Hi, we have a request from an integrator that fits out gait laboratories. They want a battery-powered hip assist exoskeleton, worn on the trunk and thighs, that helps both hips bend and straighten while a volunteer walks. Each one goes to one lab, where researchers tune the assistance during the walk. Their computer needs both hip angles, the thighs' motion and the push on at least one thigh, and there can't be a tether. Expect about five a year.

Each hip needs 17.8 N m rated and 37.8 N m peak, at up to 520°/s, with 400 W for the pair. The labs already charge six-cell 22.2 V lithium packs, so run it from that. A trial lasts 20 minutes. Aim for 3.5 kg all in. The legs have to move 90° forward, 20° back, 25° outward and 15° inward, and whatever pushes on the thigh should follow it 15 mm up and down instead of dragging on the skin. The wearer walks on a treadmill with handrails 600 mm apart.

Volunteers are adults around 1.7 m tall, and they change several times a day. With hand tools, the lab must be able to adjust the hip width by 50 mm, the hips' height against the shoulders by 60 mm, the place of the push along the thigh by 80 mm, and the fit to the thigh's depth by 35 mm. With the power off the wearer must still be able to walk. They also need to be able to cut the power with their own hand, and the driven joints mustn't catch fingers.

**Design reasoning**

**What the push on a thigh does to the rest**

The torque reaches the leg as a push, so I fix that lever first. With the contact 242 mm below the hip axis, 37.8 N m is 37.8 / 0.242 = 156 N. The contact must also slide along the thigh. I give it 20 mm each way, so at the upper end the lever is 222 mm and the push 170 N. That is my load for the leg.

The same push returns through the trunk. With the thigh raised level, the force stands 222 mm ahead of the hip, and a bar behind the back 175 mm behind it: 170 × 0.397 = 68 N m. A soft harness would roll under that, so the trunk gets two stiff shells and a metal frame.

**Where the motors go**

Motors on the back with cables to the hips would lighten the sides, but cable friction works against walking unpowered and against fine tuning of torque. I put a drive at each hip.

The handrails leave 300 mm a side, and at the widest setting the drive's seat is 177 mm out. A slender motor with its gearhead in line is easily 120 mm long and would end at the rail. A flat outrunner over a flat gear gives a drive about 58 mm deep, without its plug, and 95 mm across.

The bought motor gives 0.63 N m rated and 1.33 N m peak, and turns at 2,775 rpm on 22.2 V. A 50:1 strain-wave gear would leave 333°/s. One planetary stage of about 32:1 would need a sun of two or three teeth inside a 74-tooth ring. Two equal stages with a sun of 16, planets of 29 and one common ring of 74 give 5.625² = 31.64:1. At an assumed 90% efficiency that is 17.9 and 37.9 N m, at 526°/s.

At module 0.8 the planets orbit at 18 mm, so each output pin carries 37.8 / (3 × 0.018) = 700 N, and each tooth contact half of that. On a 6 mm face the sun's teeth see about 350 / (6 × 0.8 × 0.3) = 240 MPa. Suns and planets are therefore case-hardened 16MnCr5, running in a hard-anodised 7075 ring. The first stage carries under a fifth of the force, so its planets' teeth are 2 mm wide.

The pad lies about 83 mm inboard of the output bearing and tilts it with 14 N m. That is some 250 N at each side of a 57 mm ball circle, in a thin four-point bearing rated 4 kN.

The output arm leaves through a slot between seat plate and gear housing. A printed ring turns with it and closes the slot to gaps of 0.5 mm. A printed cover closes the motor's outer face, where the rotor's screw head would turn uncovered, and lets air through slots 5 mm wide. Two polyurethane buffers stop the arm just past 100° forward and 30° back.

**From the drive to the back**

A slotted side arm carries each drive, so its depth can be set. Nuts that fill both the groove and a reamed hole pass the rated torque in shear, and at peak the screws' friction helps them. A milled lever then grips the waist bar. That bar works in torsion, where an open slotted profile is soft, so it is a closed 20 × 1.2 mm tube of 6061-T6: 68,000 / (2 × 353 × 1.2) = 80 MPa in shear. Two milled 7075 ribs take the torque up the back. Their screw pairs on the rear shell are 194 mm apart, so they pull and push with 68 / 0.194 = 350 N.

**A leg that follows the wearer**

Below the arm sits a bought friction hinge that turns 30° outward and 20° inward. A free hinge would let the leg flap while someone is being strapped in. Dowels carry its shear, up to about 990 N each, and the screws only clamp.

The thigh bar is 20 × 6 mm 7075. It ends 337 mm below the hip axis, so the contact can be set from 242 down to 322 mm at peak torque; a bar of 275 mm would leave 18 mm of that. At the lowest setting the slide's base ends at 384 mm, some 30 mm above the knee of a 1.7 m adult. The slide is a size 9 profile rail with a long carriage, centred by two coil springs. The pad is 91 mm inboard of the rail, so the carriage sees 170 × 0.091 = 15.5 N m of roll against its 19.6. On it, a 12 mm hardened shaft in two needle bearings lets the contact tip. The 19 N m there puts 2.4 kN on each bearing, which is rated 4.5 kN static.

A strapped cuff would need to be tight to push both ways. I use a C of slotted profile, with one pad before the thigh and one behind. The cross bars move in 6 mm steps.

**Making five a year**

Only the shells justify a forming tool: four 1.5 mm ABS panels, vacuum-formed and routed. Curved plastic pieces such as pads, buckles and covers are printed in PA12. Metal parts are milled, turned or laser-cut from stock, and the profiles are sawn. Left and right share the drive's parts except the seat plates and hip covers. Motors, bearings, hinges, rails, servo drivers and sensors are bought.

**Power and signals**

The 1,300 mAh pack, six-cell and 22.2 V as the labs charge, feeds two servo drivers through a 30 A fuse and a relay. A latching button on the right hip opens the relay and also cuts the control board. Encoders read both hip angles, inertial sensors are taped to the thighs, load cells sit behind both left pads, and a Bluetooth module talks to the lab's computer. A cell in front alone would feel only the push toward the rear. The two share an amplifier, the rear one wired in reverse, so that its output rises with a push one way and falls with a push the other way. Leads run along the side arms under ties, with slack before the moving leg.

**Putting it together**

Each drive is built on the bench from the output bearing outward, then closed by the seat plate. Ribs and side arms go on the waist bar, followed by the rear shell, the complete legs, the electronics, the front shell with its straps, and last the hip belt with the hip covers. A drive comes off by its two side-arm screws once the hip cover, belt end and leads are free, and on the right also the stop button's holder.

**Against the brief**

- Power: missed on 22.2 V, where rated torque at full speed gives about 183 W each, 366 W for the pair. The motors' rating is 200 W each at 24 V.
- Rated torque and speed: to be tested, and speed missed on a low pack. They hold by only about 1%, at the assumed 90% efficiency and at 22.2 V. As the pack runs down, the speed falls below 520°/s.
- Peak torque: to be tested, with a margin of only 0.2%, where the contact is set at 242 mm or lower. That leaves 322 − 242 = 80 mm of settings, as asked. Higher up the controller must cap the torque to hold 170 N, down to 22 N m at the top setting.
- Mass: missed. My estimate is 4.1 kg with brace and battery.
- 20-minute trial: to be tested. The pack holds 28.9 Wh, so drives and electronics together may average 87 W if it is run flat, and 69 W at the usual 80%. If walking takes more, the pack must grow.
- Leg motion: met, 100° forward, 30° back, 30° outward, 20° inward, against 90, 20, 25 and 15.
- Following the thigh: met, 20 mm each way against 15.
- Handrails: met with the legs straight, about 500 mm at the widest setting. Missed once a leg has splayed past about 11° there: its bar touches the rail, and the friction hinge keeps it out.
- Adjustment: met in range. Hip width 62 mm against 50, hip height 75 mm against 60, place along the thigh about 171 mm against 80, thigh depth 36 mm against 35, common to both legs. Resetting several times a day isn't shown: the screws stand in threadlocker, and need a lock that can be reused.
- Sensing without a tether: met in hardware for the hip angles, the thighs' motion and the push on the left thigh, both toward the rear and forward. Sending these, and tuning during the walk, wait for the controller's program.
- Walking unpowered: to be tested. There is no brake and the gears can be driven backward, but the drag is unmeasured.
- Cutting the power: met up to 30 A, by a button under the wearer's right hand. Not shown at peak, where the relay's 30 A contact would have to break 42 A. The relay chosen in 3 must be rated to break the peak current.
- Fingers: met at the arm's slot and at the motor's covered outer face, with openings of 0.5 and 5 mm against a 12 mm test finger. Missed at the hinge and slide lower down, which still have open pinch points.

Some weak spots remain. The waist bar's clamp screws take only 0.8 N m, because an M4's usual torque would crush the tube. The key nuts' screws must stay tight, since the side arm's thin webs need their friction at peak torque. I estimate that the whole leg twists about 7° at peak. A leg bar left splayed has to be pushed back by hand. Both drivers at peak draw 42 A through a 30 A fuse, so that can only last for short bursts. After 0.3 s above 30 A the controller must therefore fade both torques, over another 0.3 s, to what 30 A allow, lest the fuse blow and the wearer stumble. The cover leaves the motor less air, and its heating is unmeasured.

**Still to do**

The model below doesn't have the parts of 1 to 3 and 7 yet; 1 to 7 hold up its release.

1. Work out soft sleeves for the hinge and slide that keep fingers out and follow their travel.
2. Work out a loose strap that closes each C and draws the bar in with the thigh, clear of the rail. It has to pass between the thighs without catching the other leg.
3. Choose motors wound for more speed per volt. 400 W ask for 3,030 rpm on 22.2 V, 9% more than now, and so for 10.7 A rated and 23 A peak, where these drivers give 10 and 22 A. Drivers, relay and a six-cell pack have to be chosen for that current and fitted on the carrier.
4. Measure the motors' heating behind their covers, and the drives' torque, speed, battery draw and unpowered drag.
5. Ask the integrator whether 4.1 kg, plus these parts, will do.
6. Write the controller's program, with the sending of the readings, the tuning, the torque cap and the fade.
7. Choose a reusable lock for the screws that are reset between wearers, and try a change of wearer with it.

design.py (build123d, millimetres) builds the pieces and their assembly, and ends with product, the parts list, where each made piece names the folder of its shop programs. Its other words: bodies: what moves as one, the first standing still; joins: how the copies of a body hold; joints: a tree, each at 0 in the pose drawn; stops: copies that meet at the end of a range; couples: gears, screws, belts and cables; springs: their two ends; cables: drawn only; order: each copy with the way it comes from, and how far; show: about six seconds of the product at work; stands: false if it is held, hung or bolted down; yearly: how many are made in a year; spec: the ratings, loads, sizes and flows of such a product; drives: what moves each axis; tools: tool points with their payload. Part 1 of 4:

FILE: design.py
"""Hip assist exoskeleton: a spinal brace and waist frame carry two planetary hip drives, whose thigh bars end in self-aligning contacts."""

import math
from collections import namedtuple
from functools import cache

from build123d import *


# ---- Stance. Heights on the brace and the waist frame count from the hip axis.
HIP_HEIGHT = 336
SEAT_X = 166  # outer face of each seat plate
HIP_POSE, HINGE_POSE, PIVOT_POSE = 3, 4, 2
FLEXION, EXTENSION = 100, 30
ADDUCTION, ABDUCTION = 20, 30
SLIDE_TRAVEL = 20  # each way
RATED_TORQUE, PEAK_TORQUE, HIP_SPEED = 17.8, 37.8, 520  # the motor's 0.63 and 1.33 N m at 90% through the gears; its 2775 rpm at 22.2 V
CLEAR = {3: 3.4, 4: 4.5}  # clearance holes by thread
PITCH = {3: 0.5, 4: 0.7, 5: 0.8}
SINK = {d: 2.24 * d for d in CLEAR}  # countersinks for ISO 10642
LEAD_IN = 0.3
PRESS, SMALL_PRESS = 0.03, 0.02  # interference from 5 mm up, and under it
DOWEL_PLAY, PILOT_PLAY, END_PLAY = 0.02, 0.06, 0.1
CLINCH_HOLE, CLINCH_H = 4.2, 1.5  # self-clinching nut M3

# ---- Brace
Shell = namedtuple("Shell", "way rows corner sweep rim outline")  # rows: height, half width of the flat, depth; outline: one panel, seen along y
FRONT = Shell(-1, ((170, 77, 126), (280, 67, 113), (420, 84, 120)), 72, 80, -5,
              (((12, 164), (40, 168), (80, 180), (115, 184), (140, 177), (154, 174), (164, 190)), ((172, 398), (158, 426), (135, 421), (100, 414), (60, 416), (12, 419))))
REAR = Shell(1, ((50, 86, 150), (230, 61, 136), (450, 71, 140)), 70, 70, 50,
             (((12, 56), (60, 56), (100, 57), (128, 62), (148, 77), (159, 102), (164, 135)), ((154, 310), (146, 347), (134, 380), (114, 409), (85, 430), (50, 442), (12, 446))))
SHELL_WALL = 1.5
FORMED = 0.25  # what the free face of a formed panel strays
WAIST_BLEND = 40
PANEL_CORNER = 6
WIDTH_SLOTS = {FRONT: ((386, 24, 102), (222, 24, 102)), REAR: ((395, 24, 90),)}  # height, from x, to x
WIDTH_SCREWS = {FRONT: ((386, (46, 66)), (222, (46, 66))), REAR: ((395, (48,)),)}  # height, x
STRAP_SLOTS = {FRONT: ((115, 380), (109, 289)), REAR: ((113, 357),)}  # x, height
STRAP_SLOT, STRAP_BEADS = (40, 4), (-8, 5)
BEAD_H, BEAD_R, BEAD_AWAY, BEAD_RUN_OUT = 0.8, 3.2, 6.5, 6  # a formed bead runs above and below each width slot, and beside the front strap slots
DASHES = {FRONT: (402, 84, 100), REAR: (410, 74, 88)}  # a short bead over the upper slot: height, from x, to x
STAY_T, STAY_W, STAY_ARM = 1.5, 28, 12
STAY_SPAN = {FRONT: (174, 449), REAR: (64, 455)}
STAY_WINDOWS = {FRONT: (), REAR: ((96, 250),)}  # behind the carrier and the shunt regulator
STAY_SPARE = 327  # height of an unused hole in the front stay
PANEL_VENTS = (18, 51, 108, 222), (71, 93, 108, 222)  # in the rear panel, behind the carrier: from and to by x and by height
STRAP_W, STRAP_T, LOOP_R, STRAP_END = 38, 1, 1.5, 12
HOOK_L, HOOK_HEM = 48, 1  # straps and belt are loop-faced, so a tail closes anywhere along them; a tape bears 180 N, and a side strap's tail, with 185 N, has two
STRAP_LEVELS = {"upper": (379, 322), "middle": (289, 230), "lower": (203, 142)}  # heights of the buckle and of the rear rivet
BUCKLE_TURN, RIVET_TURN = 56, 48  # places on the shells' corners
STRAP_DIPS = {"upper": 20, "middle": 19, "lower": 23}  # how a side strap leaves its buckle
BUCKLE_BAR, BUCKLE_W, BUCKLE_T, BUCKLE_LIFT = (16, 4.8), 49, 3, FORMED
BUCKLE_PIN, BUCKLE_CHEEK, BUCKLE_EYE = 3, 3.5, 7.2  # spring wire: 370 N on a strap ask 900 MPa of it, and 14 of the cheeks
BUCKLE_TOP = BUCKLE_BAR[1] - BUCKLE_EYE / 2 + BUCKLE_T
BUCKLE_FOOT = 9, 10.3  # its width, and the reach of its toe, which keeps the buckle from prying the rivet
RIVET_D, RIVET_ROLL = 4, 2.4
BACKING, BOND = (26, 18, 0.8), 0.1  # bonded inside a panel under each rivet: 370 N ask 120 MPa of its hole and 0.9 of the bond
LINER_T = 4
LINERS = {  # shell, height of its tier, depth of its ends, lower and upper edge by girth from the middle
    "front upper": (FRONT, 360, -12, ((0, 283), (250, 283)), ((0, 452), (20, 451), (55, 424), (90, 426), (125, 443), (170, 448), (215, 432), (250, 390))),
    "front lower": (FRONT, 215, -15, ((0, 145), (50, 148), (110, 156), (170, 156), (215, 156), (245, 172)), ((0, 279), (250, 279))),
    "rear upper": (REAR, 330, 25, ((0, 232), (250, 232)), ((0, 444), (60, 446), (100, 436), (140, 412), (180, 378), (220, 335))),
    "rear lower": (REAR, 130, 25, ((0, 48), (90, 46), (135, 50), (170, 58), (200, 85), (230, 140)), ((0, 228), (250, 228)))}
LINER_VENTS = {  # behind the shells, on both sides: from and to by girth from the middle, and by height
    "front upper": ((16, 118, 297, 374), (130, 216, 302, 368)), "front lower": ((16, 118, 233, 266), (130, 220, 216, 266), (16, 118, 186, 211)),
    "rear upper": ((16, 104, 308, 383), (138, 178, 250, 345), (76, 128, 248, 296), (16, 70, 406, 426)), "rear lower": ((16, 122, 116, 212), (150, 192, 110, 212))}
PLATE_T, PLATE_R, CREASE = {"sternal": 1.8, "back": 2.2}, 400, (4, 1.8)
STERNAL_AT, STERNAL_LEAN, STERNAL_BOSS = (-120.5, 457), 12, 11
STERNAL_OUTLINE = (0, -49), (45, -45), (80, -31), (104, -14), (110, 3), (104, 23), (85, 40), (50, 48), (0, 49)
STERNAL_CREASE = (0, -2), (20, -1), (55, 6), (104, 6)
STERNAL_SCREWS, STERNAL_RIVET = {442: 6, 429: 8}, (75, 33)  # length by height; the tips end flush with their nuts, under the liner
BACK_AT, BACK_LEAN = (141, 460), 18
BACK_OUTLINE = (0, -11), (28, -10), (50, 3), (74, 2), (90, 10), (96, 30), (88, 53), (72, 64), (50, 61), (25, 50), (0, 46)
BACK_CREASE = (0, 1), (14, 4), (36, 19), (62, 31), (90, 35)
BACK_SCREWS, BACK_TONGUE, BACK_BAR = (395, 412, 432, 446), (22, 3, 385, 462), (74, 68)
PLATE_PADS = {  # lower and upper edge by distance from the middle
    "sternal": (((0, -2), (60, -3), (90, -2), (102, 6)), ((0, 52), (50, 51), (85, 42), (102, 24))),
    "back": (((0, 6), (25, 3), (55, -6), (78, -6), (92, 6)), ((0, 42), (25, 46), (50, 56), (72, 58), (92, 38)))}
WASHER = 4.3, 12, 1
SHOULDER_TOP, SHOULDER_SLOPE, SHOULDER_R = (105, 610), 14, 66
BELT_DROOP, BELT_FRONT, BELT_SLANT, BELT_BUCKLE = 7, 142, 27, 100
BELT_CORNER, BELT_KNEE, BELT_RADII, BELT_BARS = 90, 136, (3, 30, 50), 25
BELT_LEAVES, BELT_SCREWS = 45, (40, 11)  # the webbing itself is the seat plate's lug and turns inboard at the rim, so that the arm passes no hard edge
BELT_TAILS = {1: 50, -1: 125}
BELT_TAB, BELT_TAB_AT = (11, 26, 1.5), 62

# ---- Waist frame
PROFILE, SLOT_W, SLOT_LIP, SLOT_DEEP, PROFILE_WEB, PROFILE_BORE, PROFILE_R = 20, 6.2, 1.2, 6.6, 1, 4.2, 1.5  # light profile 20, slot 6
WAIST_L, WAIST_AT, WAIST_RISE = 390, 175, 14
WAIST_WALL, WAIST_SLOT, TUBE_PLUG = 1.2, (153, 184), 5  # square tube 20; its slots set the width
FOOT_NUT, NUT_CARRIER_L, NUT_CARRIER_WALL = (7, 3.2), 11, 1.3  # nut M4, kept under each slot by a carrier that slides in the tube
SIDE_ARM_L, SIDE_ARM_FROM, SEAT_SCREWS = 150, 46, (58, 105)
SIDE_ARM_WEB = 1.5  # the standard profile, since its webs bear the key nuts' force
KEY_NUT, KEY_NECK, KEY_SPIGOT = (12, 9, 3), 6.15, 6  # fills the slot and a reamed hole, so rated torque needs no friction
GRIP_WALL, GRIP_PLAY, GRIP_R, GRIP_FOOT, GRIP_SLIT = 4, 0.1, 1.6, 7.5, (3, 6)  # slit clamp of ribs and levers on the waist bar
PINCH_SCREW, PINCH_TAP = 16, 17.5  # M4, across the slit; tightened to 0.8 N m and no more, which spares the tube
LEVER_T, LEVER_W, LEVER_SCREWS = 3, 12, (-58, 2)  # passes a side arm's torque to the waist bar
LEVER_KNEE = 24  # the blade sweeps into the clamp's front wall by this radius
CORNER_TAP, KEY_HOLE, KEY_STEPS = 12, 4, range(82, 107, 6)  # a key reaches each cross bar's M5 through a row of holes in the long bar's core: 132 to 180 between the pads
ANCHOR, ANCHOR_NECK, ANCHOR_HOLE, ANCHOR_BOSS = (26, 12, 2), 6, 5.2, (7, 1.5)  # plates in the long bar's groove spread a corner's 635 N and the connector's 400 N along the lips, which then bear 135 MPa
LEAD_TIE, ARM_TIE_AT, CONTACT_TIES, CROSS_TIES = (2.5, 1), 122, (55, -45), (30, 88)
BRACKET, BRACKET_W, BRACKET_T, BRACKET_HOLE = 20, 17, 3, 10
END_CAP_T = 2
RIB_X, RIB_W, RIB_SPAN, RIB_DEPTH, RIB_CAP_T = 61, 14, (60, 295), 17, 2
RIB_FLANGE, RIB_WEB, RIB_CORNER = 1.2, 1, 2.2  # I-section, since the hips' torque bends the ribs
RIB_BREAK = 0.2  # chamfer on the edges of both sides
RIB_BOSS, RIB_TAP, POST_L, POST_STUD, PRINT_GAP = (6.5, 10), 6, 25, 5, 0.2
RIB_SEATS, RIB_SCREW_GAP, RIB_SLOT = (83, 277), 26, 12  # heights of two pairs of screws
RIB_SCREWS = [z + k * RIB_SCREW_GAP / 2 for z in RIB_SEATS for k in (-1, 1)]
RIB_BACKING, RIB_BACKING_X = (38, 16), 57  # plates on the stay that spread each pair's pull over the panel
SEAT_T, SEAT_WINDOW, SEAT_TAIL, SEAT_ROOT, SEAT_SLOT = 3, 74, 112, (20, 26), (24, 10)
SEAT_RISE, SEAT_SLOPE_FROM, SEAT_SPOT = 2.5, 64, 8.4  # the tail is thicker toward its root, which bears the pad's 11 N m at peak torque: 130 MPa at the first key hole
SEAT_FRONT, SEAT_RIM, SEAT_CORNER = 6, 1.2, 2.2  # the front of the ring bears only the belt; its rim closes the gap under the finger guard
COVER_D, COVER_T, COVER_RIM, COVER_SCREW_ANGLES, HIP_PAD_T = 91, 1, 2, (70, 265), 6  # cover and pad close the drive toward the wearer
COVER_DUCT, COVER_DUCT_FROM, COVER_DUCT_ANGLES = 2.4, 21, {1: 29, -1: -19}  # for the encoder's lead
HOLDER_T, HOLDER_W, HOLDER_TOP, HOLDER_SCREW, STOP_AT = 4, 28, 14, 8, (-4, 21.5)  # the stop button stands on the right hip, under the hand
HOLDER_LIFT, HOLDER_WALL = SEAT_RISE + PRINT_GAP, 3  # it stands on the side arm, through the tail's slot
RIVET_GRIPS = {"Buckle rivet": BUCKLE_TOP + PLATE_T["back"], "Strap rivet": WASHER[2] + STRAP_T + PLATE_T["sternal"]}
PANEL_RIVET_GRIPS = {name: top + SHELL_WALL + BOND + BACKING[2] for name, top in (("Front panel rivet", BUCKLE_TOP), ("Rear panel rivet", WASHER[2] + STRAP_T))}

# ---- Hip drive. Levels count outward from the seat plate
MODULE, SUN_TEETH, PLANET_TEETH, RING_TEETH, BACKLASH = 0.8, 16, 29, 74, 0.05
ORBIT = MODULE * (SUN_TEETH + PLANET_TEETH) / 2
STAGE = 1 + RING_TEETH / SUN_TEETH  # two stages: 31.64 to 1
SPOKE_ANGLE, POST_R, POST_D, BLEND = 70, 40, 7, 3.2
DRIVE_D, FLANGE_T, MOUNT_R, MOUNT_BOSS, MOUNT_ANGLES = 92, 1.5, 41.5, 8, (-5, 40, 100)
MOUNT_PIN, MOUNT_PIN_ANGLES, RING_PIN, RING_PIN_R = 3, (23, 117), 2.5, 35.6  # dowels that carry the reaction
STOP_T, STOP_WALL, STOP_PIN_BOSS, STOP_BACK, STOP_SPARE = 8, 2.5, 6.5, 5, 0.5  # the seat plate's wall bears the drive, and its ends the buffers
BUFFER_RADII, BUFFER_ARC, BUFFER_T = (29.5, 45.5), 24, 6.35  # polyurethane of 55 Shore D takes the rotor's 2.5 J and the 5 J that the motor adds at peak torque in 5 mm, at 37 MPa at most
BUFFER_PEG, BUFFER_HOLE, BUFFER_PEG_AT = 3, 2.9, 15  # keeps it in its room between seat plate and housing
GUARD_GAP, GUARD_T, GUARD_TAB = 0.5, 1.2, (4, 32)  # turns with the arm and covers its slot all round
ENCODER, ENCODER_HOLES, ENCODER_SPOKE, MAGNET, MAGNET_SEAT = (20, 20, 1.6), ((-7, 0), (7, 0)), 7, (6, 5), (6.05, 2)  # absolute, on the hip's output
ARM_Z, ARM_T, ARM_W, ARM_HEAD, ARM_WINDOW = 3, 4, 38, 56, 24
ARM_FLARE, ARM_NECK_Z, ARM_NECK = 22.5, 0.5, (23, 44.3)  # the neck widens by this angle a side, and meets the buffers with its whole height
ARM_STEP_R, ARM_STEP = 38.5, 1  # the neck's outer end is stepped, to pass over the tips of the belt's and the cover's screws
ARM_RELIEF, ARM_RELIEF_ANGLES = 8, (90, 150, 210, 270)  # to save weight
MAIN_BEARING = 50.8, 63.5, 6.35  # four-point thin section bearing
RING_Z, RING_TOP, RING_D, RING_WALL, PILOT = 15.5, 32, 66, 66.6, 2
BEARING_Z, HOUSING_TOP, HOUSING_WALL, HOUSING_LIP = RING_Z - MAIN_BEARING[2], RING_Z + PILOT, 69, 61
HUB_Z, HUB_TOP, HUB_SHOULDER, HUB_FLOOR, HUB_RIM, HUB_SCREW_R = ARM_Z + ARM_T, 16.5, 54, 1.5, 48, 19
SHIM_T = 0.5
OUTPUT_PLANET_Z, OUTPUT_PLANET_W, OUTPUT_PIN, OUTPUT_BUSH = HUB_TOP + SHIM_T, 6, 6, 8
CARRIER_Z, CARRIER_T, CARRIER_EDGE = 23.5, 3, 4
INPUT_PLANET_Z, INPUT_PLANET_W, INPUT_PIN, INPUT_BUSH = CARRIER_Z + CARRIER_T + SHIM_T, 4, 4, 5.5
INPUT_FACE, INPUT_HUB, RING_RELIEF = 2, 7.6, (63, 29.6)  # the first stage's teeth bear under a fifth of the second's force, so they are narrow
RING_GROOVE = 23.4, 3.15  # between the stages, for grease: level and width
SUN_W, SUN_JOURNAL, SUN_HOLLOW = CARRIER_Z + CARRIER_T - OUTPUT_PLANET_Z, 4, (5, 7)
BUSH_PLAY, JOURNAL_PLAY = 0.02, 0.02  # a fitted bush over its size, and a ground journal under it
OUTPUT_SHANK, OUTPUT_PIN_BORE, INPUT_SHANK, INPUT_HEAD = 5.5, 3, 3.5, (7, 0.6)  # pins are pressed home to their shoulders; the head keeps its planet
ARM_PIN_HOLE = 5.55  # reamer of 7/32 inch: the pilot centres the arm, and its three pins find their holes when their distances are 0.03 off
PLANET_HOLES = {OUTPUT_BUSH: (8, 7.25, 3.5), INPUT_BUSH: (6, 6.65, 4.8)}  # count, circle's radius and diameter, to save weight
PINION_Z, PINION_W, PINION_HOLLOW, BELL_SEAT = 26.8, 5, (5, 10.5), 8.5
CAN_Z, CAN_FLOOR, CAN_TOP, CAN_BORE, CAN_D, CAN_EYE = 30.5, 0.8, 48.5, 74, 76, 15
CAN_PILOT, HOUSING_BOSS_TOP = 68.5, 14  # metal that bears nothing is milled off, to save weight
BELL_Z, BELL_STEP, BELL_TOP, BELL_HUB, BELL_VENTS = 33.8, 34.6, 35.6, 14, (6, 22, 18)
STATOR_Z, STATOR_L, STATOR_BORE, STATOR_D, STATOR_SLOTS, COIL_H = 38.5, 7, 46, 66, 24, 2.3
ROTOR_D, ROTOR_IRON, AIR_GAP, POLES, GLUE_GAP = 72.4, 69.4, 0.3, 28, 0.04
SMALL_BEARING = 8, 16, 5  # ball bearing 688
INNER_ABUT, OUTER_ABUT = 10.4, 14.4  # shoulders that touch one ring of it
ROTOR_BEARING_Z = 40
STATOR_FLANGE, STATOR_PLATE, STATOR_WALL, STATOR_TUBE, STATOR_SCREW_R = 49, 4, 1.5, 19, 19
STATOR_BOSS = 7
SPIDER_T, SPIDER_D, SPIDER_RIM, SPIDER_HUB, SPOKE_W, SPIDER_PILOT = 2, 84, 68, 32, 7, 1
SPIDER_COLLAR = 20, 0.5  # over the bearing
MOTOR_COVER_D, MOTOR_COVER_T, MOTOR_COVER_DOME = 73, 1, (46, 3.3)  # keeps fingers from the rotor's screw; the dome's inside
MOTOR_COVER_SLOTS, PLUG_NOTCH = (18, 29.5, 8, 5), (27.4, 10)  # for air: count, circle's radius, length and width; and for the motor's plug

# ---- Leg. x runs down the thigh from the hip axis, z outward
HINGE_AT, HINGE_L, HINGE_W, HINGE_T, KNUCKLE, HINGE_HOLES = 70, 38, 38, 4, 10, (12.5, 9.5)  # bought torque hinge for M4
HINGE_PIN, HINGE_MIDDLE, HINGE_WEB = 6, 24, (7.5, 6.5)  # at peak torque the middle knuckle's web bears 100 MPa, and its bore 50
HINGE_DOWEL, HINGE_DOWEL_AT = 3, (15, 16)
HINGE_GAP = (KNUCKLE / 2 + ARM_T) * math.tan(math.radians(ADDUCTION / 2))  # arm and bar meet here, as the inward stop
BAR_W, BAR_END, SLIDE_AT = 20, 337, 242  # the slide can be set down to 322
BAR_T, BAR_SLOT = 6, (312, 333, 12)  # the pad, 75 inboard, twists it by 3 to 4 degrees at peak torque; the slot lies below where that enters
BASE_L, BASE_W, BASE_T, TAB_L, TAB_W, TAB_HOLES = 124, 24, 6.35, 30, 38, (10, 14.5)  # laminate of 1/4 inch
CLAMP_L, CLAMP_T, CLAMP_GAP = 9, BAR_T + 2.7, 0.3
RAIL_L, RAIL_W, RAIL_H, RAIL_Z, RAIL_SINK, RAIL_PITCH = 118, 9, 6.5, 10, 3.5, 20  # miniature profile rail, size 9
CARRIAGE, CARRIAGE_BLOCK, CARRIAGE_HOLES, CARRIAGE_TAP = (39.9, 20, 10), 29.9, (16, 15), 3  # long: bears 19.6 N m of roll; rated torque asks 6.7, and the peak 14.3 to 15.6 along the slide
BLOCK_L, BLOCK_HOLES, CAP_T, RAIL_FIT, RAIL_NIP = 10, 16.5, 4, 0.02, 0.05  # the cap clamps the rail in a slot whose flanks take its roll
BLOCK_AT, SLOT_RELIEF = 56, 2  # the slot's closed end keeps the rail; its corners are drilled out
SPRING_D, SPRING_WIRE, SPRING_COILS, SPRING_FREE = 13.5, 0.8, 7.25, 53
SPRING_L = BLOCK_AT - BLOCK_L / 2 - CARRIAGE[0] / 2
CAP_TONGUE = SPRING_L - SLIDE_TRAVEL, 4, 1.4  # lies inside the spring and stops the carriage
SLIDER_Z, SLIDER, SLIDER_T = RAIL_Z + CARRIAGE[2], (26, 24), 3
PIVOT_D, PIVOT_BORE, PIVOT_ROOT, PIVOT_COLLAR, PIVOT_FLANGE, PIVOT_FLANGE_T = 12, 9, 0.6, (18, 0.5), (24, 23), 2.5
NEEDLE_D, NEEDLE_L = 16, 8
PIVOT_Z = SLIDER_Z + SLIDER_T + PIVOT_FLANGE_T + PIVOT_COLLAR[1]
CONNECTOR_H, CONNECTOR_T, CONNECTOR_RECESS = 2 * NEEDLE_L + 2.5, 4, 18.5
CONNECTOR_HUB, CONNECTOR_ROOT = 20, 3  # amber anodised aluminium: 40 MPa in the hub at peak torque
CONNECTOR_HOLES, CONNECTOR_EDGE = (15, 22), 4.5
RETAINER_D, RETAINER_T = 17.5, 2.2
CONTACT_Z = PIVOT_Z + CONNECTOR_H
LONG_BAR_L, SHORT_BAR_L, CROSS_AT = 264, 150, 94
LIP_RELIEF_W, LIP_RELIEF_END, LIP_RELIEF_DEEP = 16, 5, SLOT_LIP + 0.2  # the unused lips under a contact's bars are milled off but for their ends, to save weight
PAD_W, PAD_H, PAD_R, PAD_T, PAD_BACK, PAD_RISE, PAD_AT, PAD_SCREWS = 100, 32, 120, 2, 6, 6, 122, 12  # its middle is 69 from the length clamps, a thigh's radius
PAD_BOSS, PAD_RIB, PAD_RIB_GAP = (32, 16), (84, 2.5), 1  # the ribs stay clear of bar and load cell
SENSOR_AT, AMPLIFIER_AT = (110, -100, -168), 92
LOAD_CELL, LOAD_CELL_HEAD, LOAD_CELL_SCREWS = (52, 16, 6), (34, 30), 21  # between each left pad and its bar
LOAD_CELL_RELIEF = 1  # it stands on its ears, and its middle is free to bend
DOWELS = {"Ring pin": (RING_PIN, 10), "Mount pin": (MOUNT_PIN, 10), "Hinge dowel": (HINGE_DOWEL, ARM_T + HINGE_T)}
BUSHES = {INPUT_PIN: INPUT_BUSH, OUTPUT_PIN: OUTPUT_BUSH}  # outer diameter by bore
BUSH_L = {INPUT_PIN: 3, OUTPUT_PIN: 6}  # ISO 3547; the input planet's bush is shorter than its hub, so the pin's head can't clamp it
SHIMS = {INPUT_PIN: 8, OUTPUT_PIN: 12}

# ---- Electronics. Seen from behind, u runs to the right and v up from the middle of the carrier's lower edge
DECK_AT, DECK_LEAN, DECK_W, DECK_H, DECK_T, DECK_SCREWS = (197, 38), 5, 190, 187, 1.5, (48.5, 170)
BATTERY_AT, BATTERY = (-10, 134), (118, 50, 20)
TIE_U, TIE_W, TIE_T = (-40, 32), 7.6, 1.4
PLUG_AT, PLUG, PLUG_NOSE = (-20, -3), (8.2, 15.6, 9), (6.4, 13.6, 7)  # the pack's XT60 plug, in the relay module
STANDOFF_H = 8
DECK_WINDOWS = ((-10, 134), (104, 38)), ((33, 77), (46, 38)), ((-56, 23), (42, 28)), ((56, 23), (42, 28)), ((-57, 74), (36, 26))  # under the battery, the boards and the drivers
DECK_SPARES = [*[(u, 181) for u in (-8, 0, 8)], *[(86, v) for v in range(112, 170, 11)], *[(u, 101) for u in (-52, -37)]]  # unused holes
BOARD_AT, BOARD, BOARD_HOLES = (33, 77), (68, 48, 1.6), (60, 40)
SOCKETS = {"supply": (-27, 0), "left driver": (-13, 19), "right driver": (13, 19), "left sensor": (-17, -19), "right sensor": (0, -19), "force": (17, -19), "radio": (29, 0),
           "left encoder": (2, -11.8), "right encoder": (20, -11.8)}
RADIO_AT, RADIO, RADIO_HOLES = (104, 72), (52, 42, 1.6), ((-21, -16), (-21, 16))
RELAY_AT, RELAY, RELAY_HOLES = (-57, 74), (54, 36, 1.6), ((-23, 14), (23, -14))
DRIVER_AT, DRIVER, DRIVER_HOLES = (56, 23), (66, 38, 22), 54
SHUNT_AT, SHUNT, SHUNT_HOLES = (6, 196), (94, 41, 28), (30, -14)
STOP_HOLE, SWITCH_AT, SWITCH_HOLE = 16.3, (-15, 74), 6.2
WIRE_HOLES, WIRE_HOLE = ((-15, 54), (-15, 94)), 9

UP = Align.CENTER, Align.CENTER, Align.MIN
DOWN = Align.CENTER, Align.CENTER, Align.MAX
FLIP, BELOW = Rot(180, 0, 0), (0, 0, -1)


def sin(degrees):
    return math.sin(math.radians(degrees))


def cos(degrees):
    return math.cos(math.radians(degrees))


def polar(r, degrees):
    return r * cos(degrees), r * sin(degrees)


def frame(origin, x, z):
    return Plane(origin, x_dir=x, z_dir=z).location


def spot(at, x=0, y=0, z=0):
    return (at * Pos(x, y, z)).position


def way(at, x=0, y=0, z=1):
    return (spot(at, x, y, z) - at.position).normalized()


def curve(table, x):
    """A smooth line through (x, y) pairs, level at the first."""
    k = min(max(sum(p[0] <= x for p in table) - 1, 0), len(table) - 2)
    slope = lambda i: (table[min(i + 1, len(table) - 1)][1] - table[i - 1][1]) / (table[min(i + 1, len(table) - 1)][0] - table[i - 1][0]) if i else 0
    (a, p), (b, q) = table[k], table[k + 1]
    t = (x - a) / (b - a)
    return (1 + 2 * t) * (1 - t) ** 2 * p + t * (1 - t) ** 2 * (b - a) * slope(k) + t * t * (3 - 2 * t) * q + t * t * (t - 1) * (b - a) * slope(k + 1)


def turned(section):
    """A solid of revolution about z from (diameter, z) corners."""
    with BuildPart() as blank:
        with BuildSketch(Plane.XZ):
            Polygon(*[(d / 2, z) for d, z in section], align=None)
        revolve(axis=Axis.Z)
    return blank.part


def sleeve(bore, d, length, edge=0):
    if not edge:
        return turned([(bore, 0), (d, 0), (d, length), (bore, length)])
    return turned([(bore, 0), (d - 2 * edge, 0), (d, edge), (d, length - edge), (d - 2 * edge, length), (bore, length)])


def blind_thread(d, depth):
    """A tapped hole below z = 0, with its core hole and the drill's point."""
    core, floor = d - PITCH[d], -depth - 3 * PITCH[d]
    return turned([(0, 0), (d, 0), (d, -depth), (core, -depth), (core, floor), (0, floor - 0.3 * core)])


# ======== Bands: webbing, foam and strip that run over planes and roll from one to the next

Band = namedtuple("Band", "start zones t")  # zones: length, angle that it rolls through, skew of the roll's axis


def advance(at, length, angle=0, skew=0):
    if not angle:
        return at * Pos(length, 0, 0)
    radius = length * cos(skew) / math.radians(angle)
    return at * Rot(0, 0, skew) * Pos(0, -length * sin(skew), radius) * Rot(0, -angle, 0) * Pos(0, 0, -radius) * Rot(0, 0, -skew)


def along(band, s):
    """The frame in the middle of the band, s from its start."""
    at = band.start
    for length, angle, skew in band.zones:
        part = min(max(s / length, 0), 1)
        at, s = advance(at, length * part, angle * part, skew), s - length
    return at


def band_length(band):
    return sum(zone[0] for zone in band.zones)


def stretched(planes, radii, a, b, t):
    """The band that runs taut from a on the first plane to b on the last."""
    a = a - planes[0].z_dir * (a - planes[0].origin).dot(planes[0].z_dir)
    heading = planes[0].z_dir.cross(planes[1].z_dir).cross(planes[0].z_dir)
    start = frame(a, heading * (planes[1].origin - a).dot(planes[1].z_dir) * heading.dot(planes[1].z_dir), planes[0].z_dir)
    for _ in range(2):
        at, zones = start, []
        for plane, radius in zip(planes[1:], radii):
            here = Plane(at)
            n = Vector(*(plane.z_dir.dot(axis) for axis in (here.x_dir, here.y_dir, here.z_dir)))
            skew, angle = math.degrees(math.atan(n.Y / n.X)), -math.copysign(math.degrees(math.acos(n.Z)), n.X)
            run = (plane.origin - here.origin).dot(plane.z_dir) / n.X - radius * abs(sin(angle / 2) / cos(angle / 2)) / cos(skew)
            zones += [(run, 0, 0), (radius * abs(math.radians(angle)) / cos(skew), angle, skew)]
            at = advance(advance(at, run), *zones[-1])
        end = Plane(at).to_local_coords(b)
        band = Band(start, [*zones, (end.X, 0, 0)], t)
        start = start * Rot(0, 0, math.degrees(math.atan2(end.Y, band_length(band))))
    return band


def stretch_of(band, a, b):
    """The zones of a band between two distances along it."""
    zones, s = [], 0
    for length, angle, skew in band.zones:
        part = min(s + length, b) - max(s, a)
        zones += [(part, angle * part / length, skew)] * (part > 0)
        s += length
    return zones


def finished(band, tail):
    """A strap: its start is folded round a buckle's bar and lies back along it, and its end runs on past a rivet."""
    apart, start = 2 * LOOP_R + band.t, band.start
    back = [(math.pi * apart / 2, 180, 0), *[(length + apart * abs(math.radians(angle)) / cos(skew), -angle, -skew) for length, angle, skew in stretch_of(band, 0, tail)]]
    for length, angle, skew in back:
        start = advance(start, -length, -angle, skew)
    return Band(start, [*back[::-1], *band.zones[:-1], (band.zones[-1][0] + STRAP_END, 0, 0)], band.t)


def rulings(band, edges, step=8, square=True):
    """For each zone its straight lines across the band: distance along, frame, skew, and the two edges."""
    skews = [zone[2] for zone in band.zones]
    skews = [0 if square else skews[1], *skews, 0 if square else skews[-2]]
    rows, s, at = [], 0, band.start
    for k, (length, angle, skew) in enumerate(band.zones):
        count = max(round(length / step), round(abs(angle) / 15), 2) if angle or not square else 1
        rows.append([])
        for part in (i / count for i in range(count + 1)):
            lean = skew if angle else skews[k] + (skews[k + 2] - skews[k]) * part
            here = advance(at, length * part, angle * part, skew) * Rot(0, 0, lean)
            rows[-1].append((s + length * part, here, lean, *edges(s + length * part, here, lean)))
        s, at = s + length, advance(at, length, angle, skew)
    return rows


def even_edges(width):
    return lambda s, at, skew: (-width / 2 / cos(skew), width / 2 / cos(skew))


def lofted(rows, t):
    return [Solid.make_loft([Wire.make_polygon([spot(at, 0, y, z * t / 2) for y, z in ((low, -1), (high, -1), (high, 1), (low, 1))]) for _, at, _, low, high in row]) for row in rows]


def band_part(band, rows, holes=(), vents=()):
    zones, openings = lofted(rows, band.t), [zone for _, vent in vents for zone in lofted(vent, 2 * band.t)]
    with BuildPart() as strip:
        add(zones)
        for s, y, d in holes:
            with Locations(along(band, s) * Pos(0, y)):
                Cylinder(d / 2, 3 * band.t, mode=Mode.SUBTRACT)
        for opening in openings:
            add(opening, mode=Mode.SUBTRACT)
    return strip.part


# ======== Brace


def course(shell, z):
    """Half width of the flat, and depth, at height z: two straight tiers, blended at the waist."""
    (z0, *low), (z1, *mid), (z2, *high) = shell.rows
    u = z - z1
    above = max(u, 0) if abs(u) >= WAIST_BLEND else (u + WAIST_BLEND) ** 2 / (4 * WAIST_BLEND)
    return [b + (b - a) / (z1 - z0) * (u - above) + (c - b) / (z2 - z1) * above for a, b, c in zip(low, mid, high)]


def shell_point(shell, z, turn, inset=0, side=1):
    flat, depth = course(shell, z)
    r = shell.corner - inset
    return Vector(side * (flat + r * sin(turn)), shell.way * (depth - shell.corner + r * cos(turn)), z)


def wing_point(shell, z, depth, inset=0, side=1):
    p = shell_point(shell, z, shell.sweep, inset)
    return Vector(side * (p.X + (shell.way * p.Y - depth) * cos(shell.sweep) / sin(shell.sweep)), shell.way * depth, z)


def shell_plane(shell, z, turn, lift=0, inset=0, side=1):
    """Touches the shell at height z, so far round its corner; x runs toward the rim, z outward."""
    up = shell_point(shell, z + 0.5, turn, 0, side) - shell_point(shell, z - 0.5, turn, 0, side)
    normal = up.cross(Vector(side * cos(turn), -shell.way * sin(turn), 0)).normalized() * shell.way * side
    return Plane(shell_point(shell, z, turn, inset, side) + normal * lift, x_dir=normal.cross(up) * shell.way * side, z_dir=normal)


def on_flat(shell, x, z, lift=0, inset=0):
    plane = shell_plane(shell, z, 0, lift, inset)
    return frame((x, plane.origin.Y, plane.origin.Z), (1, 0, 0), plane.z_dir)


def shell_heights(shell, beyond=10):
    low, high = min(z for _, z in shell.outline[0]) - beyond, max(z for _, z in shell.outline[1]) + beyond
    count = round((high - low) / 16)
    return [low + (high - low) * k / count for k in range(count + 1)]


def shell_line(shell, z, inset, beyond=6):
    """From the middle over the flat and round the corner to beyond the rim."""
    a, b, c = (shell_point(shell, z, turn, inset) for turn in (0, shell.sweep / 2, shell.sweep))
    return [Edge.make_line((0, a.Y, z), a), Edge.make_three_point_arc(a, b, c), Edge.make_line(c, wing_point(shell, z, shell.rim - beyond, inset))]


def panel_outline(shell):
    lower, upper = shell.outline
    with BuildSketch() as outline:
        with BuildLine():
            Spline(*lower)
            Polyline(lower[-1], (190, lower[-1][1] + 20), (190, upper[0][1] - 20), upper[0])
            Spline(*upper)
            Line(upper[-1], lower[0])
        make_face()
        fillet(outline.vertices().sort_by(Axis.X)[:2], PANEL_CORNER)
    return outline.sketch


def panel_slots(shell):
    """Both ends and the width of each slot, seen along y."""
    slots = [((a, z), (b, z), CLEAR[3]) for z, a, b in WIDTH_SLOTS[shell]]
    slots += [((x, z - STRAP_SLOT[0] / 2), (x, z + STRAP_SLOT[0] / 2), STRAP_SLOT[1]) for x, z in STRAP_SLOTS[shell]]
    return slots + [((RIB_X - RIB_SLOT / 2, z), (RIB_X + RIB_SLOT / 2, z), CLEAR[3]) for z in RIB_SCREWS if shell is REAR]


def panel_vents(shell):
    return [Pos((a + b) / 2, (low + high) / 2) * RectangleRounded(b - a, high - low, 8) for a, b, low, high in PANEL_VENTS if shell is REAR]


def shell_depth(shell, x, z, inset):
    """How far a face, so far inside the outer one, lies from the wearer's middle."""
    flat, depth = course(shell, z)
    r, u = shell.corner - inset, max(x - flat, 0)
    if u <= r * sin(shell.sweep):
        return depth - shell.corner + math.sqrt(r * r - u * u)
    return depth - shell.corner + r * cos(shell.sweep) - (u - r * sin(shell.sweep)) * sin(shell.sweep) / cos(shell.sweep)


def beads(shell):
    """For each bead the planes of its round sections; they sink into the wall at its ends."""
    rows, under = [], lambda p, inset: Vector(p.X, shell.way * shell_depth(shell, p.X, p.Y, inset), p.Y)
    lines = [((a, z), (b, z)) for z, a, b in [(z + k * BEAD_AWAY, a, b) for z, a, b in WIDTH_SLOTS[shell] for k in (-1, 1)] + [DASHES[shell]]]
    lines += [[(x + beside, z + end * STRAP_SLOT[0] / 2) for end in (-1, 1)] for x, z in STRAP_SLOTS[shell] for beside in STRAP_BEADS if shell is FRONT]
    for a, b in ((Vector(a), Vector(b)) for a, b in lines):
        count, nudge = round((b - a).length / BEAD_RUN_OUT), (b - a).normalized() / 2
        stations = [(a + (b - a) * k / count, BEAD_R - BEAD_H if 0 <= k <= count else BEAD_R + BEAD_H) for k in range(-1, count + 2)]
        rows.append([Plane(under(p, inset), x_dir=(nudge.Y, 0, nudge.X), z_dir=under(p + nudge, inset) - under(p - nudge, inset)) for p, inset in stations])
    return rows


def shell_body(shell, inset):
    """Half of what a face of the shell encloses, with its beads; the face lies so far inside the outer one."""
    sections = []
    for z in shell_heights(shell):
        line = shell_line(shell, z, inset)
        middle = 0, (line[2] @ 1).Y, z
        sections.append(Face(Wire([*line, Edge.make_line(line[2] @ 1, middle), Edge.make_line(middle, line[0] @ 0)])))
    with BuildPart() as body:
        loft(sections)
        for planes in beads(shell):
            with BuildSketch(*planes):
                Circle(BEAD_R - inset)
            loft()
    return body.part


def panel_rivets(shell, side=1):
    if shell is FRONT:
        return [shell_plane(FRONT, z, BUCKLE_TURN, side=side).location for z, _ in STRAP_LEVELS.values()]
    return [shell_plane(REAR, z, RIVET_TURN, side=side).location for _, z in STRAP_LEVELS.values()]


@cache
def panel(shell):
    outside, inside, outline, vents = shell_body(shell, 0), shell_body(shell, SHELL_WALL), panel_outline(shell), panel_vents(shell)
    with BuildPart() as half:
        add(outside)
        with BuildSketch(Plane.XZ):
            add(outline)
            for a, b, width in panel_slots(shell):
                SlotCenterPoint((Vector(a) + Vector(b)) / 2, b, width, mode=Mode.SUBTRACT)
            for vent in vents:
                add(vent, mode=Mode.SUBTRACT)
        extrude(amount=200, both=True, mode=Mode.INTERSECT)
        split(bisect_by=Plane((0, shell.way * shell.rim, 0), z_dir=(0, shell.way, 0)))
        add(inside, mode=Mode.SUBTRACT)
        with Locations(*panel_rivets(shell)):
            Cylinder(RIVET_D / 2 + 0.1, 10, mode=Mode.SUBTRACT)
    return half.part


def mirrored(piece, plane=Plane.YZ):
    with BuildPart() as other:
        add(piece)
        mirror(about=plane, mode=Mode.REPLACE)
    return other.part


def make_front_panel_left():
    return panel(FRONT)


def make_front_panel_right():
    return mirrored(panel(FRONT))


def make_rear_panel_left():
    return panel(REAR)


def make_rear_panel_right():
    return mirrored(panel(REAR))


BACKING_R = REAR.corner - SHELL_WALL - BOND


def backing_plan():
    with BuildSketch() as plan:
        RectangleRounded(*BACKING[:2], 6)
    return plan.sketch


def make_rivet_backing():
    """Rolled to the panels' corners; the crown of its bonded face lies on z = 0."""
    plan = backing_plan()
    with BuildPart() as plate:
        extrude(plan, amount=5, both=True)
        with Locations(Pos(0, 0, -BACKING_R) * Rot(90, 0, 0)):
            Cylinder(BACKING_R, 2 * BACKING[1], mode=Mode.INTERSECT)
            Cylinder(BACKING_R - BACKING[2], 2 * BACKING[1], mode=Mode.SUBTRACT)
        Cylinder(RIVET_D / 2 + 0.1, 10, mode=Mode.SUBTRACT)
    return plate.part


STERNAL = frame((0, *STERNAL_AT), (1, 0, 0), (0, -cos(STERNAL_LEAN), sin(STERNAL_LEAN)))
BACK = frame((0, *BACK_AT), (-1, 0, 0), (0, cos(BACK_LEAN), sin(BACK_LEAN)))


def on_plate(plate, x, y, lift=0):
    return plate * Pos(0, y, -PLATE_R) * Rot(0, math.degrees(math.asin(x / PLATE_R)), 0) * Pos(0, 0, PLATE_R + lift)


@cache
def stay_band(shell):
    """The stay lies inside both tiers."""
    planes = [shell_plane(shell, z, 0, -STAY_T / 2, SHELL_WALL) for z in (shell.rows[0][0], shell.rows[2][0])]
    radii = [2 * WAIST_BLEND / math.radians(planes[0].z_dir.get_angle(planes[1].z_dir))]
    a, b = (on_flat(shell, 0, z, -STAY_T / 2, SHELL_WALL).position for z in STAY_SPAN[shell])
    return stretched(planes, radii, a, b, STAY_T)


def stay_distance(shell, point):
    """How far along the stay a point lies."""
    s = point.Z - STAY_SPAN[shell][0]
    for _ in range(3):
        s += Plane(along(stay_band(shell), s)).to_local_coords(point).X
    return s


def stay_level(shell, z):
    return stay_distance(shell, on_flat(shell, 0, z).position)


def stay_arm(half, backing=False):
    with BuildSketch() as arm:
        SlotCenterToCenter(2 * half, STAY_ARM, rotation=90)
        if backing:
            with Locations((0, -half), (0, half)):
                RectangleRounded(*RIB_BACKING, 3)
    return arm.sketch


def stay_arms(shell):
    """Distance along the stay, and outline, of each cross arm: to the width screws, and behind the ribs."""
    return [(stay_level(shell, z), stay_arm(max(xs))) for z, xs in WIDTH_SCREWS[shell]] + [(stay_level(shell, z), stay_arm(RIB_BACKING_X, True)) for z in RIB_SEATS if shell is REAR]


def stay_holes(shell):
    """Distance along the stay, place across it, and diameter: the arms' holes, then the upper plate's."""
    rows = [(z, xs, CLINCH_HOLE) for z, xs in WIDTH_SCREWS[shell]] + [(z, (RIB_X,), CLEAR[3]) for z in RIB_SCREWS if shell is REAR]
    rows += [(STAY_SPARE, (0,), CLEAR[3])] * (shell is FRONT) + [(z, (0,), CLINCH_HOLE) for z in (STERNAL_SCREWS if shell is FRONT else BACK_SCREWS)]
    return [(stay_level(shell, z), y, d) for z, xs, d in rows for x in xs for y in sorted({x, -x})]


def stay_windows(shell):
    """Middle along the stay, length and width."""
    ends = [[stay_level(shell, z) for z in span] for span in STAY_WINDOWS[shell]]
    return [((a + b) / 2, b - a, STAY_W - 12) for a, b in ends]


def stay(shell):
    band = stay_band(shell)
    strip, arms = band_part(band, rulings(band, even_edges(STAY_W))), stay_arms(shell)
    with BuildPart() as spine:
        add(strip)
        for s, outline in arms:
            with BuildSketch(Plane(along(band, s))):
                add(outline)
            extrude(amount=STAY_T / 2, both=True)
        for s, length, width in stay_windows(shell):
            with BuildSketch(Plane(along(band, s))):
                SlotOverall(length, width)
            extrude(amount=4 * STAY_T, both=True, mode=Mode.SUBTRACT)
        for s, y, d in stay_holes(shell):
            with Locations(along(band, s) * Pos(0, y)):
                Cylinder(d / 2, 3 * STAY_T, mode=Mode.SUBTRACT)
    return spine.part


def make_front_stay():
    return stay(FRONT)


def make_rear_stay():
    return stay(REAR)


def upper_plate(outline, crease, t):
    """A plate that is curved across, with a raised crease from side to side."""
    both = lambda points: [(-x, y) for x, y in points[:0:-1]] + list(points)
    with BuildPart() as ridge:
        with BuildSketch():
            with BuildLine():
                upper, lower = (Spline(*[(x, y + shift) for x, y in both(crease)]) for shift in (CREASE[0] / 2, -CREASE[0] / 2))
                Line(upper @ 0, lower @ 0)
                Line(upper @ 1, lower @ 1)
            make_face()
        extrude(amount=30, both=True)
        with Locations(Pos(0, 0, -PLATE_R) * Rot(90, 0, 0)):
            Cylinder(PLATE_R + CREASE[1], 200, mode=Mode.INTERSECT)
            Cylinder(PLATE_R - t / 2, 200, mode=Mode.SUBTRACT)
    with BuildPart() as plate:
        with BuildSketch():
            with BuildLine():
                Spline(*outline, tangents=((1, 0), (-1, 0)))
                mirror(about=Plane.YZ)
            make_face()
        extrude(amount=30, both=True)
        with Locations(Pos(0, 0, -PLATE_R) * Rot(90, 0, 0)):
            Cylinder(PLATE_R, 200, mode=Mode.INTERSECT)
            Cylinder(PLATE_R - t, 200, mode=Mode.SUBTRACT)
        add(ridge.part)
    return plate.part


def sternal_seat(z):
    """Under the head of the screw at that height."""
    return on_flat(FRONT, 0, z, STERNAL_SCREWS[z] - STAY_T - CLINCH_H, SHELL_WALL)


def make_sternal_plate():
    blank, (high, low) = upper_plate(STERNAL_OUTLINE, STERNAL_CREASE, PLATE_T["sternal"]), STERNAL_SCREWS
    with BuildPart() as plate:
        with BuildSketch(Plane(STERNAL.inverse() * on_flat(FRONT, 0, (high + low) / 2, 0, SHELL_WALL))):  # a wedge that reaches the stay
            SlotCenterToCenter(high - low, STERNAL_BOSS, rotation=90)
        extrude(amount=STERNAL_BOSS)
        split(bisect_by=Plane.XY.offset(-PLATE_T["sternal"] / 2), keep=Keep.BOTTOM)
        add(blank)
        with Locations(*[STERNAL.inverse() * sternal_seat(z) for z in STERNAL_SCREWS]):
            Cylinder(CLEAR[3] / 2, 2 * STERNAL_BOSS, mode=Mode.SUBTRACT)
            Cylinder(3.3, STERNAL_BOSS, align=UP, mode=Mode.SUBTRACT)
        with Locations(*[on_plate(Pos(), side * STERNAL_RIVET[0], STERNAL_RIVET[1]) for side in (1, -1)]):
            Cylinder(RIVET_D / 2 + 0.1, 10, mode=Mode.SUBTRACT)
    return plate.part


def make_back_plate():
    blank = upper_plate(BACK_OUTLINE, BACK_CREASE, PLATE_T["back"])
    width, t, low, high = BACK_TONGUE
    seat = lambda z: BACK.inverse() * on_flat(REAR, 0, z, 0, SHELL_WALL)
    with BuildPart() as plate:
        add(blank)
        with BuildSketch(Plane(seat((low + high) / 2))):
            RectangleRounded(width, high - low, 5)
        extrude(amount=t)
        with Locations(*[seat(z) * Pos(0, 0, t) for z in BACK_SCREWS]):
            Cylinder(CLEAR[3] / 2, 3 * t, mode=Mode.SUBTRACT)
            Cylinder(4, 3 * t, align=UP, mode=Mode.SUBTRACT)
        with Locations(*[BACK.inverse() * shoulder_buckle(side) for side in (1, -1)]):
            Cylinder(RIVET_D / 2 + 0.1, 10, mode=Mode.SUBTRACT)
    return plate.part

def make_strap_buckle():
    (x, z), low, half = BUCKLE_BAR, BUCKLE_TOP - BUCKLE_T, BUCKLE_W / 2
    with BuildPart() as buckle:
        with BuildSketch(Plane.XY.offset(low)) as plan:
            Polygon((-8, -9), (x - 11, -half), (x, -half), (x, half), (x - 11, half), (-8, 9), align=None)
            fillet(plan.vertices().filter_by(lambda v: v.X < x - 1), 2.5)
            with Locations((x, 0)):
                RectangleRounded(11, BUCKLE_W - 2 * BUCKLE_CHEEK, 1.5, mode=Mode.SUBTRACT)
        extrude(amount=BUCKLE_T)
        with BuildSketch(*[Plane.XZ.offset(side * (half - BUCKLE_CHEEK / 2)) for side in (1, -1)]):
            with Locations((x - 1.5, z)):
                SlotCenterToCenter(3, BUCKLE_EYE)
        extrude(amount=BUCKLE_CHEEK / 2, both=True)
        with Locations(Pos(x, 0, z) * Rot(90, 0, 0)):
            Cylinder((BUCKLE_PIN + PRINT_GAP) / 2, BUCKLE_W, mode=Mode.SUBTRACT)
        with BuildSketch(Plane.XY.offset(BUCKLE_LIFT)):
            with Locations((BUCKLE_FOOT[1], 0)):
                RectangleRounded(BUCKLE_FOOT[0] / 2 + BUCKLE_FOOT[1], BUCKLE_FOOT[0], 2, align=(Align.MAX, Align.CENTER))
        extrude(amount=low)
        Cylinder(RIVET_D / 2 + 0.1, 20, mode=Mode.SUBTRACT)
    return buckle.part


def make_buckle_pin():
    with BuildPart() as pin:
        Cylinder(BUCKLE_PIN / 2, BUCKLE_W)
    return pin.part


@cache
def side_run(level, side):
    """A buckle, swung on its rivet into line with its strap, and the strap from there to the rear rivet."""
    front, rear = STRAP_LEVELS[level]
    buckle = shell_plane(FRONT, front, BUCKLE_TURN, side=side).location
    shift, span = (18, 1.1) if level == "middle" else (0, 0)  # the middle one bridges the hollow of the waist
    planes = [shell_plane(REAR, z, turn, STRAP_T / 2 + lift, side=side) for z, turn, lift in ((rear + shift, REAR.sweep, span), (rear, RIVET_TURN, span / 10))]
    for _ in range(8):
        leaving = buckle * Pos(BUCKLE_BAR[0], 0, BUCKLE_BAR[1]) * Rot(0, STRAP_DIPS[level], 0) * Pos(0, 0, -LOOP_R - STRAP_T / 2)
        band = stretched([Plane(leaving), *planes], (20, REAR.corner + STRAP_T / 2), leaving.position, planes[1].origin, STRAP_T)
        buckle *= Rot(0, 0, math.degrees(math.asin(way(leaving.inverse() * band.start, 1, 0, 0).Y)))
    return buckle, band


def hook_tail(run):
    """Long enough for a hook tape beyond the strap's first bend."""
    return sum(zone[0] for zone in run.zones[:2]) + HOOK_L + 2 * HOOK_HEM


def side_strap(level, side):
    run = side_run(level, side)[1]
    return finished(run, hook_tail(run))


SHOULDER_LIFT = BUCKLE_BAR[1] - LOOP_R - STRAP_T / 2


@cache
def shoulder_run(side):
    back, front = Plane(on_plate(BACK, -side * BACK_BAR[0], BACK_BAR[1], SHOULDER_LIFT)), Plane(on_plate(STERNAL, side * STERNAL_RIVET[0], STERNAL_RIVET[1], STRAP_T / 2))
    top = Plane((side * SHOULDER_TOP[0], 0, SHOULDER_TOP[1]), z_dir=(side * sin(SHOULDER_SLOPE), 0, cos(SHOULDER_SLOPE)))
    return stretched([back, top, front], (SHOULDER_R, SHOULDER_R), back.origin, front.origin, STRAP_T)


def shoulder_buckle(side):
    return shoulder_run(side).start * Pos(-BUCKLE_BAR[0], 0, -SHOULDER_LIFT)


def shoulder_strap(side):
    """Its tail closes on top of the shoulder; it raises the hip axes by 45, or lowers them by 30."""
    run = shoulder_run(side)
    return finished(run, hook_tail(run))


BELT = Rot(BELT_DROOP, 0, 0)
BELT_SLOPE = [BELT * frame((side * (SEAT_X - SEAT_T), -BELT_CORNER, 0), (-side * cos(BELT_SLANT), -sin(BELT_SLANT), 0), (side * sin(BELT_SLANT), -cos(BELT_SLANT), 0)) for side in (1, -1)]
BELT_CLASP = BELT_SLOPE[0] * Pos((SEAT_X - SEAT_T - BELT_BUCKLE) / cos(BELT_SLANT), 0, LOOP_R + STRAP_T / 2)


def belt_anchor(side):
    """On the seat plate's inner face, between the belt's two screws; x runs forward, z inboard."""
    return BELT * frame((side * (SEAT_X - SEAT_T), -BELT_SCREWS[0], 0), (0, -1, 0), (-side, 0, 0))


def belt(side):
    """The left half is sewn round the buckle's bar. The right one is pulled tight round the other bar and closes by hook tape: 70 longer, or 80 shorter."""
    anchor, front = Plane(belt_anchor(side) * Pos(0, 0, STRAP_T / 2) * Rot(180, 0, 0)), Plane(BELT * frame((0, -BELT_FRONT, 0), (1, 0, 0), (0, -1, 0)))
    slopes, rim = [Plane(at) for at in BELT_SLOPE], spot(anchor.location, BELT_LEAVES - BELT_SCREWS[0])
    knee = spot(BELT_SLOPE[side < 0], (SEAT_X - SEAT_T - BELT_KNEE) / cos(BELT_SLANT))
    lug = Plane(rim, z_dir=way(BELT).cross(knee - rim) * side)
    tight, middle, wide = BELT_RADII
    planes, radii = ([slopes[0]], ()) if side > 0 else ([slopes[0], front, slopes[1]], (wide, wide))
    run = stretched([*planes, lug, anchor], (*radii, middle, tight), spot(BELT_CLASP, -side * BELT_BARS), anchor.origin, STRAP_T)
    return finished(run, BELT_TAILS[side])


def webbing(band, across=(0,), d=RIVET_D + 0.2):
    """A band, its rulings and its holes."""
    return band, rulings(band, even_edges(STRAP_W)), [(band_length(band) - STRAP_END, y, d) for y in across]


def belt_webbing(side):
    return webbing(belt(side), (-BELT_SCREWS[1], BELT_SCREWS[1]), CLEAR[3])


def liner(tier, step=5):
    shell, z, depth, lower, upper = LINERS[tier]
    wings = [shell_plane(shell, z, shell.sweep, -LINER_T / 2, SHELL_WALL, side) for side in (1, -1)]
    middle = shell_plane(shell, z, 0, -STAY_T - LINER_T / 2, SHELL_WALL)
    ends = [wing_point(shell, z, depth, SHELL_WALL + LINER_T / 2, side) for side in (1, -1)]
    band = stretched([wings[0], middle, wings[1]], [shell.corner - SHELL_WALL - LINER_T / 2] * 2, *ends, LINER_T)
    half, vents = band_length(band) / 2, []
    across = lambda at, heights: sorted((height - at.position.Z) / way(at, 0, 1, 0).Z for height in heights)
    for near, far, *heights in LINER_VENTS[tier]:
        for a, b in ((half - far, half - near), (half + near, half + far)):
            vents.append((a, rulings(Band(along(band, a), stretch_of(band, a, b), LINER_T), lambda s, at, skew: across(at, heights), step)))
    return band, rulings(band, lambda s, at, skew: across(at, [curve(edge, abs(s - half)) for edge in (lower, upper)]), step, False), (), vents


def plate_pad(name, step=3):
    plate, (lower, upper) = {"sternal": STERNAL, "back": BACK}[name], PLATE_PADS[name]
    half, radius, flat = lower[-1][0], PLATE_R - PLATE_T[name] - LINER_T / 2, 6
    middle, roll = plate * Pos(0, 0, radius - PLATE_R), -math.degrees((half - flat) / radius)
    band = Band(advance(advance(middle, flat - half, -roll), -flat), [(flat, 0, 0), (2 * (half - flat), 2 * roll, 0), (flat, 0, 0)], LINER_T)
    return band, rulings(band, lambda s, at, skew: [curve(edge, abs(s - half)) for edge in (lower, upper)], step, False)


def make_side_strap(level, side):
    return band_part(*webbing(side_strap(level, side)))


def make_shoulder_strap(side):
    return band_part(*webbing(shoulder_strap(side)))


def make_hip_belt(side):
    return band_part(*belt_webbing(side))


def make_belt_tab():
    """Keeps the belt from curling where it leaves the drive."""
    with BuildPart() as tab:
        with BuildSketch():
            RectangleRounded(*BELT_TAB[:2], 2)
        extrude(amount=BELT_TAB[2])
    return tab.part


def make_liner(tier):
    return band_part(*liner(tier))


def make_plate_pad(name):
    return band_part(*plate_pad(name))


# ======== Waist frame

WAIST = Rot(WAIST_RISE, 0, 0)  # y runs back along the side arms
DECK = frame((0, *DECK_AT), (-1, 0, 0), (0, cos(DECK_LEAN), sin(DECK_LEAN)))


def profile_section(web_t=PROFILE_WEB):
    """20 x 20 profile with four slots of 6."""
    half, web = PROFILE / 2, web_t / math.sqrt(2)
    right = [(SLOT_W / 2, half + 1), (SLOT_W / 2, half - SLOT_LIP), (half - SLOT_LIP - web, half - SLOT_LIP), (half - SLOT_DEEP - web, half - SLOT_DEEP)]
    with BuildSketch() as section:
        RectangleRounded(PROFILE, PROFILE, PROFILE_R)
        with PolarLocations(0, 4):
            Polygon(*right[::-1], *[(-x, y) for x, y in right], align=None, mode=Mode.SUBTRACT)
        Circle(PROFILE_BORE / 2, mode=Mode.SUBTRACT)
    return section.sketch


def make_side_arm():
    section = profile_section(SIDE_ARM_WEB)
    with BuildPart() as bar:
        extrude(section, amount=SIDE_ARM_L / 2, both=True)
    return bar.part


def lip_relief(bar_length):
    return RectangleRounded(bar_length - 2 * LIP_RELIEF_END, LIP_RELIEF_W, 4.2)


def make_short_bar():
    section, relief = profile_section(), lip_relief(SHORT_BAR_L)
    with BuildPart() as bar:
        extrude(section, amount=SHORT_BAR_L / 2, both=True)
        with Locations((0, 0, SHORT_BAR_L / 2)):
            Hole(5 / 2, CORNER_TAP)
        with BuildSketch(Plane((PROFILE / 2, 0, 0), x_dir=(0, 0, 1), z_dir=(1, 0, 0))):
            add(relief)
        extrude(amount=-LIP_RELIEF_DEEP, mode=Mode.SUBTRACT)
    return bar.part


def slot_pair(span, width):
    """A slot toward each end of a bar."""
    with BuildSketch() as slots:
        with Locations(*[(side * sum(span) / 2, 0) for side in (1, -1)]):
            SlotCenterToCenter(span[1] - span[0], width)
    return slots.sketch


KEY_ROW = [(end * x, 0) for end in (-1, 1) for x in KEY_STEPS]


def make_long_bar():
    section, relief = profile_section(), lip_relief(LONG_BAR_L)
    with BuildPart() as bar:
        with BuildSketch(Plane.YZ):
            add(section)
        extrude(amount=LONG_BAR_L / 2, both=True)
        with Locations(*KEY_ROW):
            Cylinder(KEY_HOLE / 2, PROFILE, mode=Mode.SUBTRACT)
        with BuildSketch(Plane((0, PROFILE / 2, 0), x_dir=(1, 0, 0), z_dir=(0, 1, 0))):
            add(relief)
        extrude(amount=-LIP_RELIEF_DEEP, mode=Mode.SUBTRACT)
    return bar.part


def make_waist_bar():
    """A closed tube, since it carries each hip's torque in torsion."""
    slots = slot_pair(WAIST_SLOT, CLEAR[4])
    with BuildPart() as bar:
        with BuildSketch(Plane.YZ):
            RectangleRounded(PROFILE, PROFILE, PROFILE_R)
            RectangleRounded(PROFILE - 2 * WAIST_WALL, PROFILE - 2 * WAIST_WALL, PROFILE_R - WAIST_WALL, mode=Mode.SUBTRACT)
        extrude(amount=WAIST_L / 2, both=True)
        extrude(slots, amount=PROFILE, mode=Mode.SUBTRACT)
    return bar.part


def make_nut_carrier():
    """Slides in the waist bar; its top lies on z = 0."""
    size, (across, height) = PROFILE - 2 * WAIST_WALL - 2 * PRINT_GAP, FOOT_NUT
    with BuildPart() as carrier:
        with BuildSketch(Plane.YZ):
            RectangleRounded(size, size, 1, align=(Align.CENTER, Align.MAX))
            with Locations((0, -height - NUT_CARRIER_WALL)):
                RectangleRounded(size - 2 * NUT_CARRIER_WALL, size - height - 2 * NUT_CARRIER_WALL, 1.5, align=(Align.CENTER, Align.MAX), mode=Mode.SUBTRACT)
        extrude(amount=NUT_CARRIER_L / 2, both=True)
        with BuildSketch():
            RegularPolygon((across + PRINT_GAP) / 2, 6, major_radius=False, rotation=30)
        extrude(amount=PRINT_GAP - height, mode=Mode.SUBTRACT)
        Cylinder(CLEAR[4] / 2, 2 * height, align=DOWN, mode=Mode.SUBTRACT)
    return carrier.part


KEY_NECK_H, KEY_TOP = SLOT_LIP - 0.1, SLOT_LIP + SEAT_T - 0.2


def make_key_nut():
    """Its shoulders lie on z = 0, under the groove's lips."""
    length, width, t = KEY_NUT
    with BuildPart() as nut:
        for across, amount in ((width, -t), (KEY_NECK, KEY_NECK_H)):
            with BuildSketch():
                RectangleRounded(length, across, 0.5)
            extrude(amount=amount)
        Cylinder((KEY_SPIGOT - DOWEL_PLAY) / 2, KEY_TOP, align=UP)
        Hole(4 / 2, 2 * KEY_TOP)
    return nut.part


def anchor_blank():
    """Lies under the lips like a key nut."""
    length, width, t = ANCHOR
    with BuildPart() as blank:
        for across, amount in ((width, -t), (ANCHOR_NECK, KEY_NECK_H)):
            with BuildSketch():
                RectangleRounded(length, across, 1)
            extrude(amount=amount)
    return blank.part
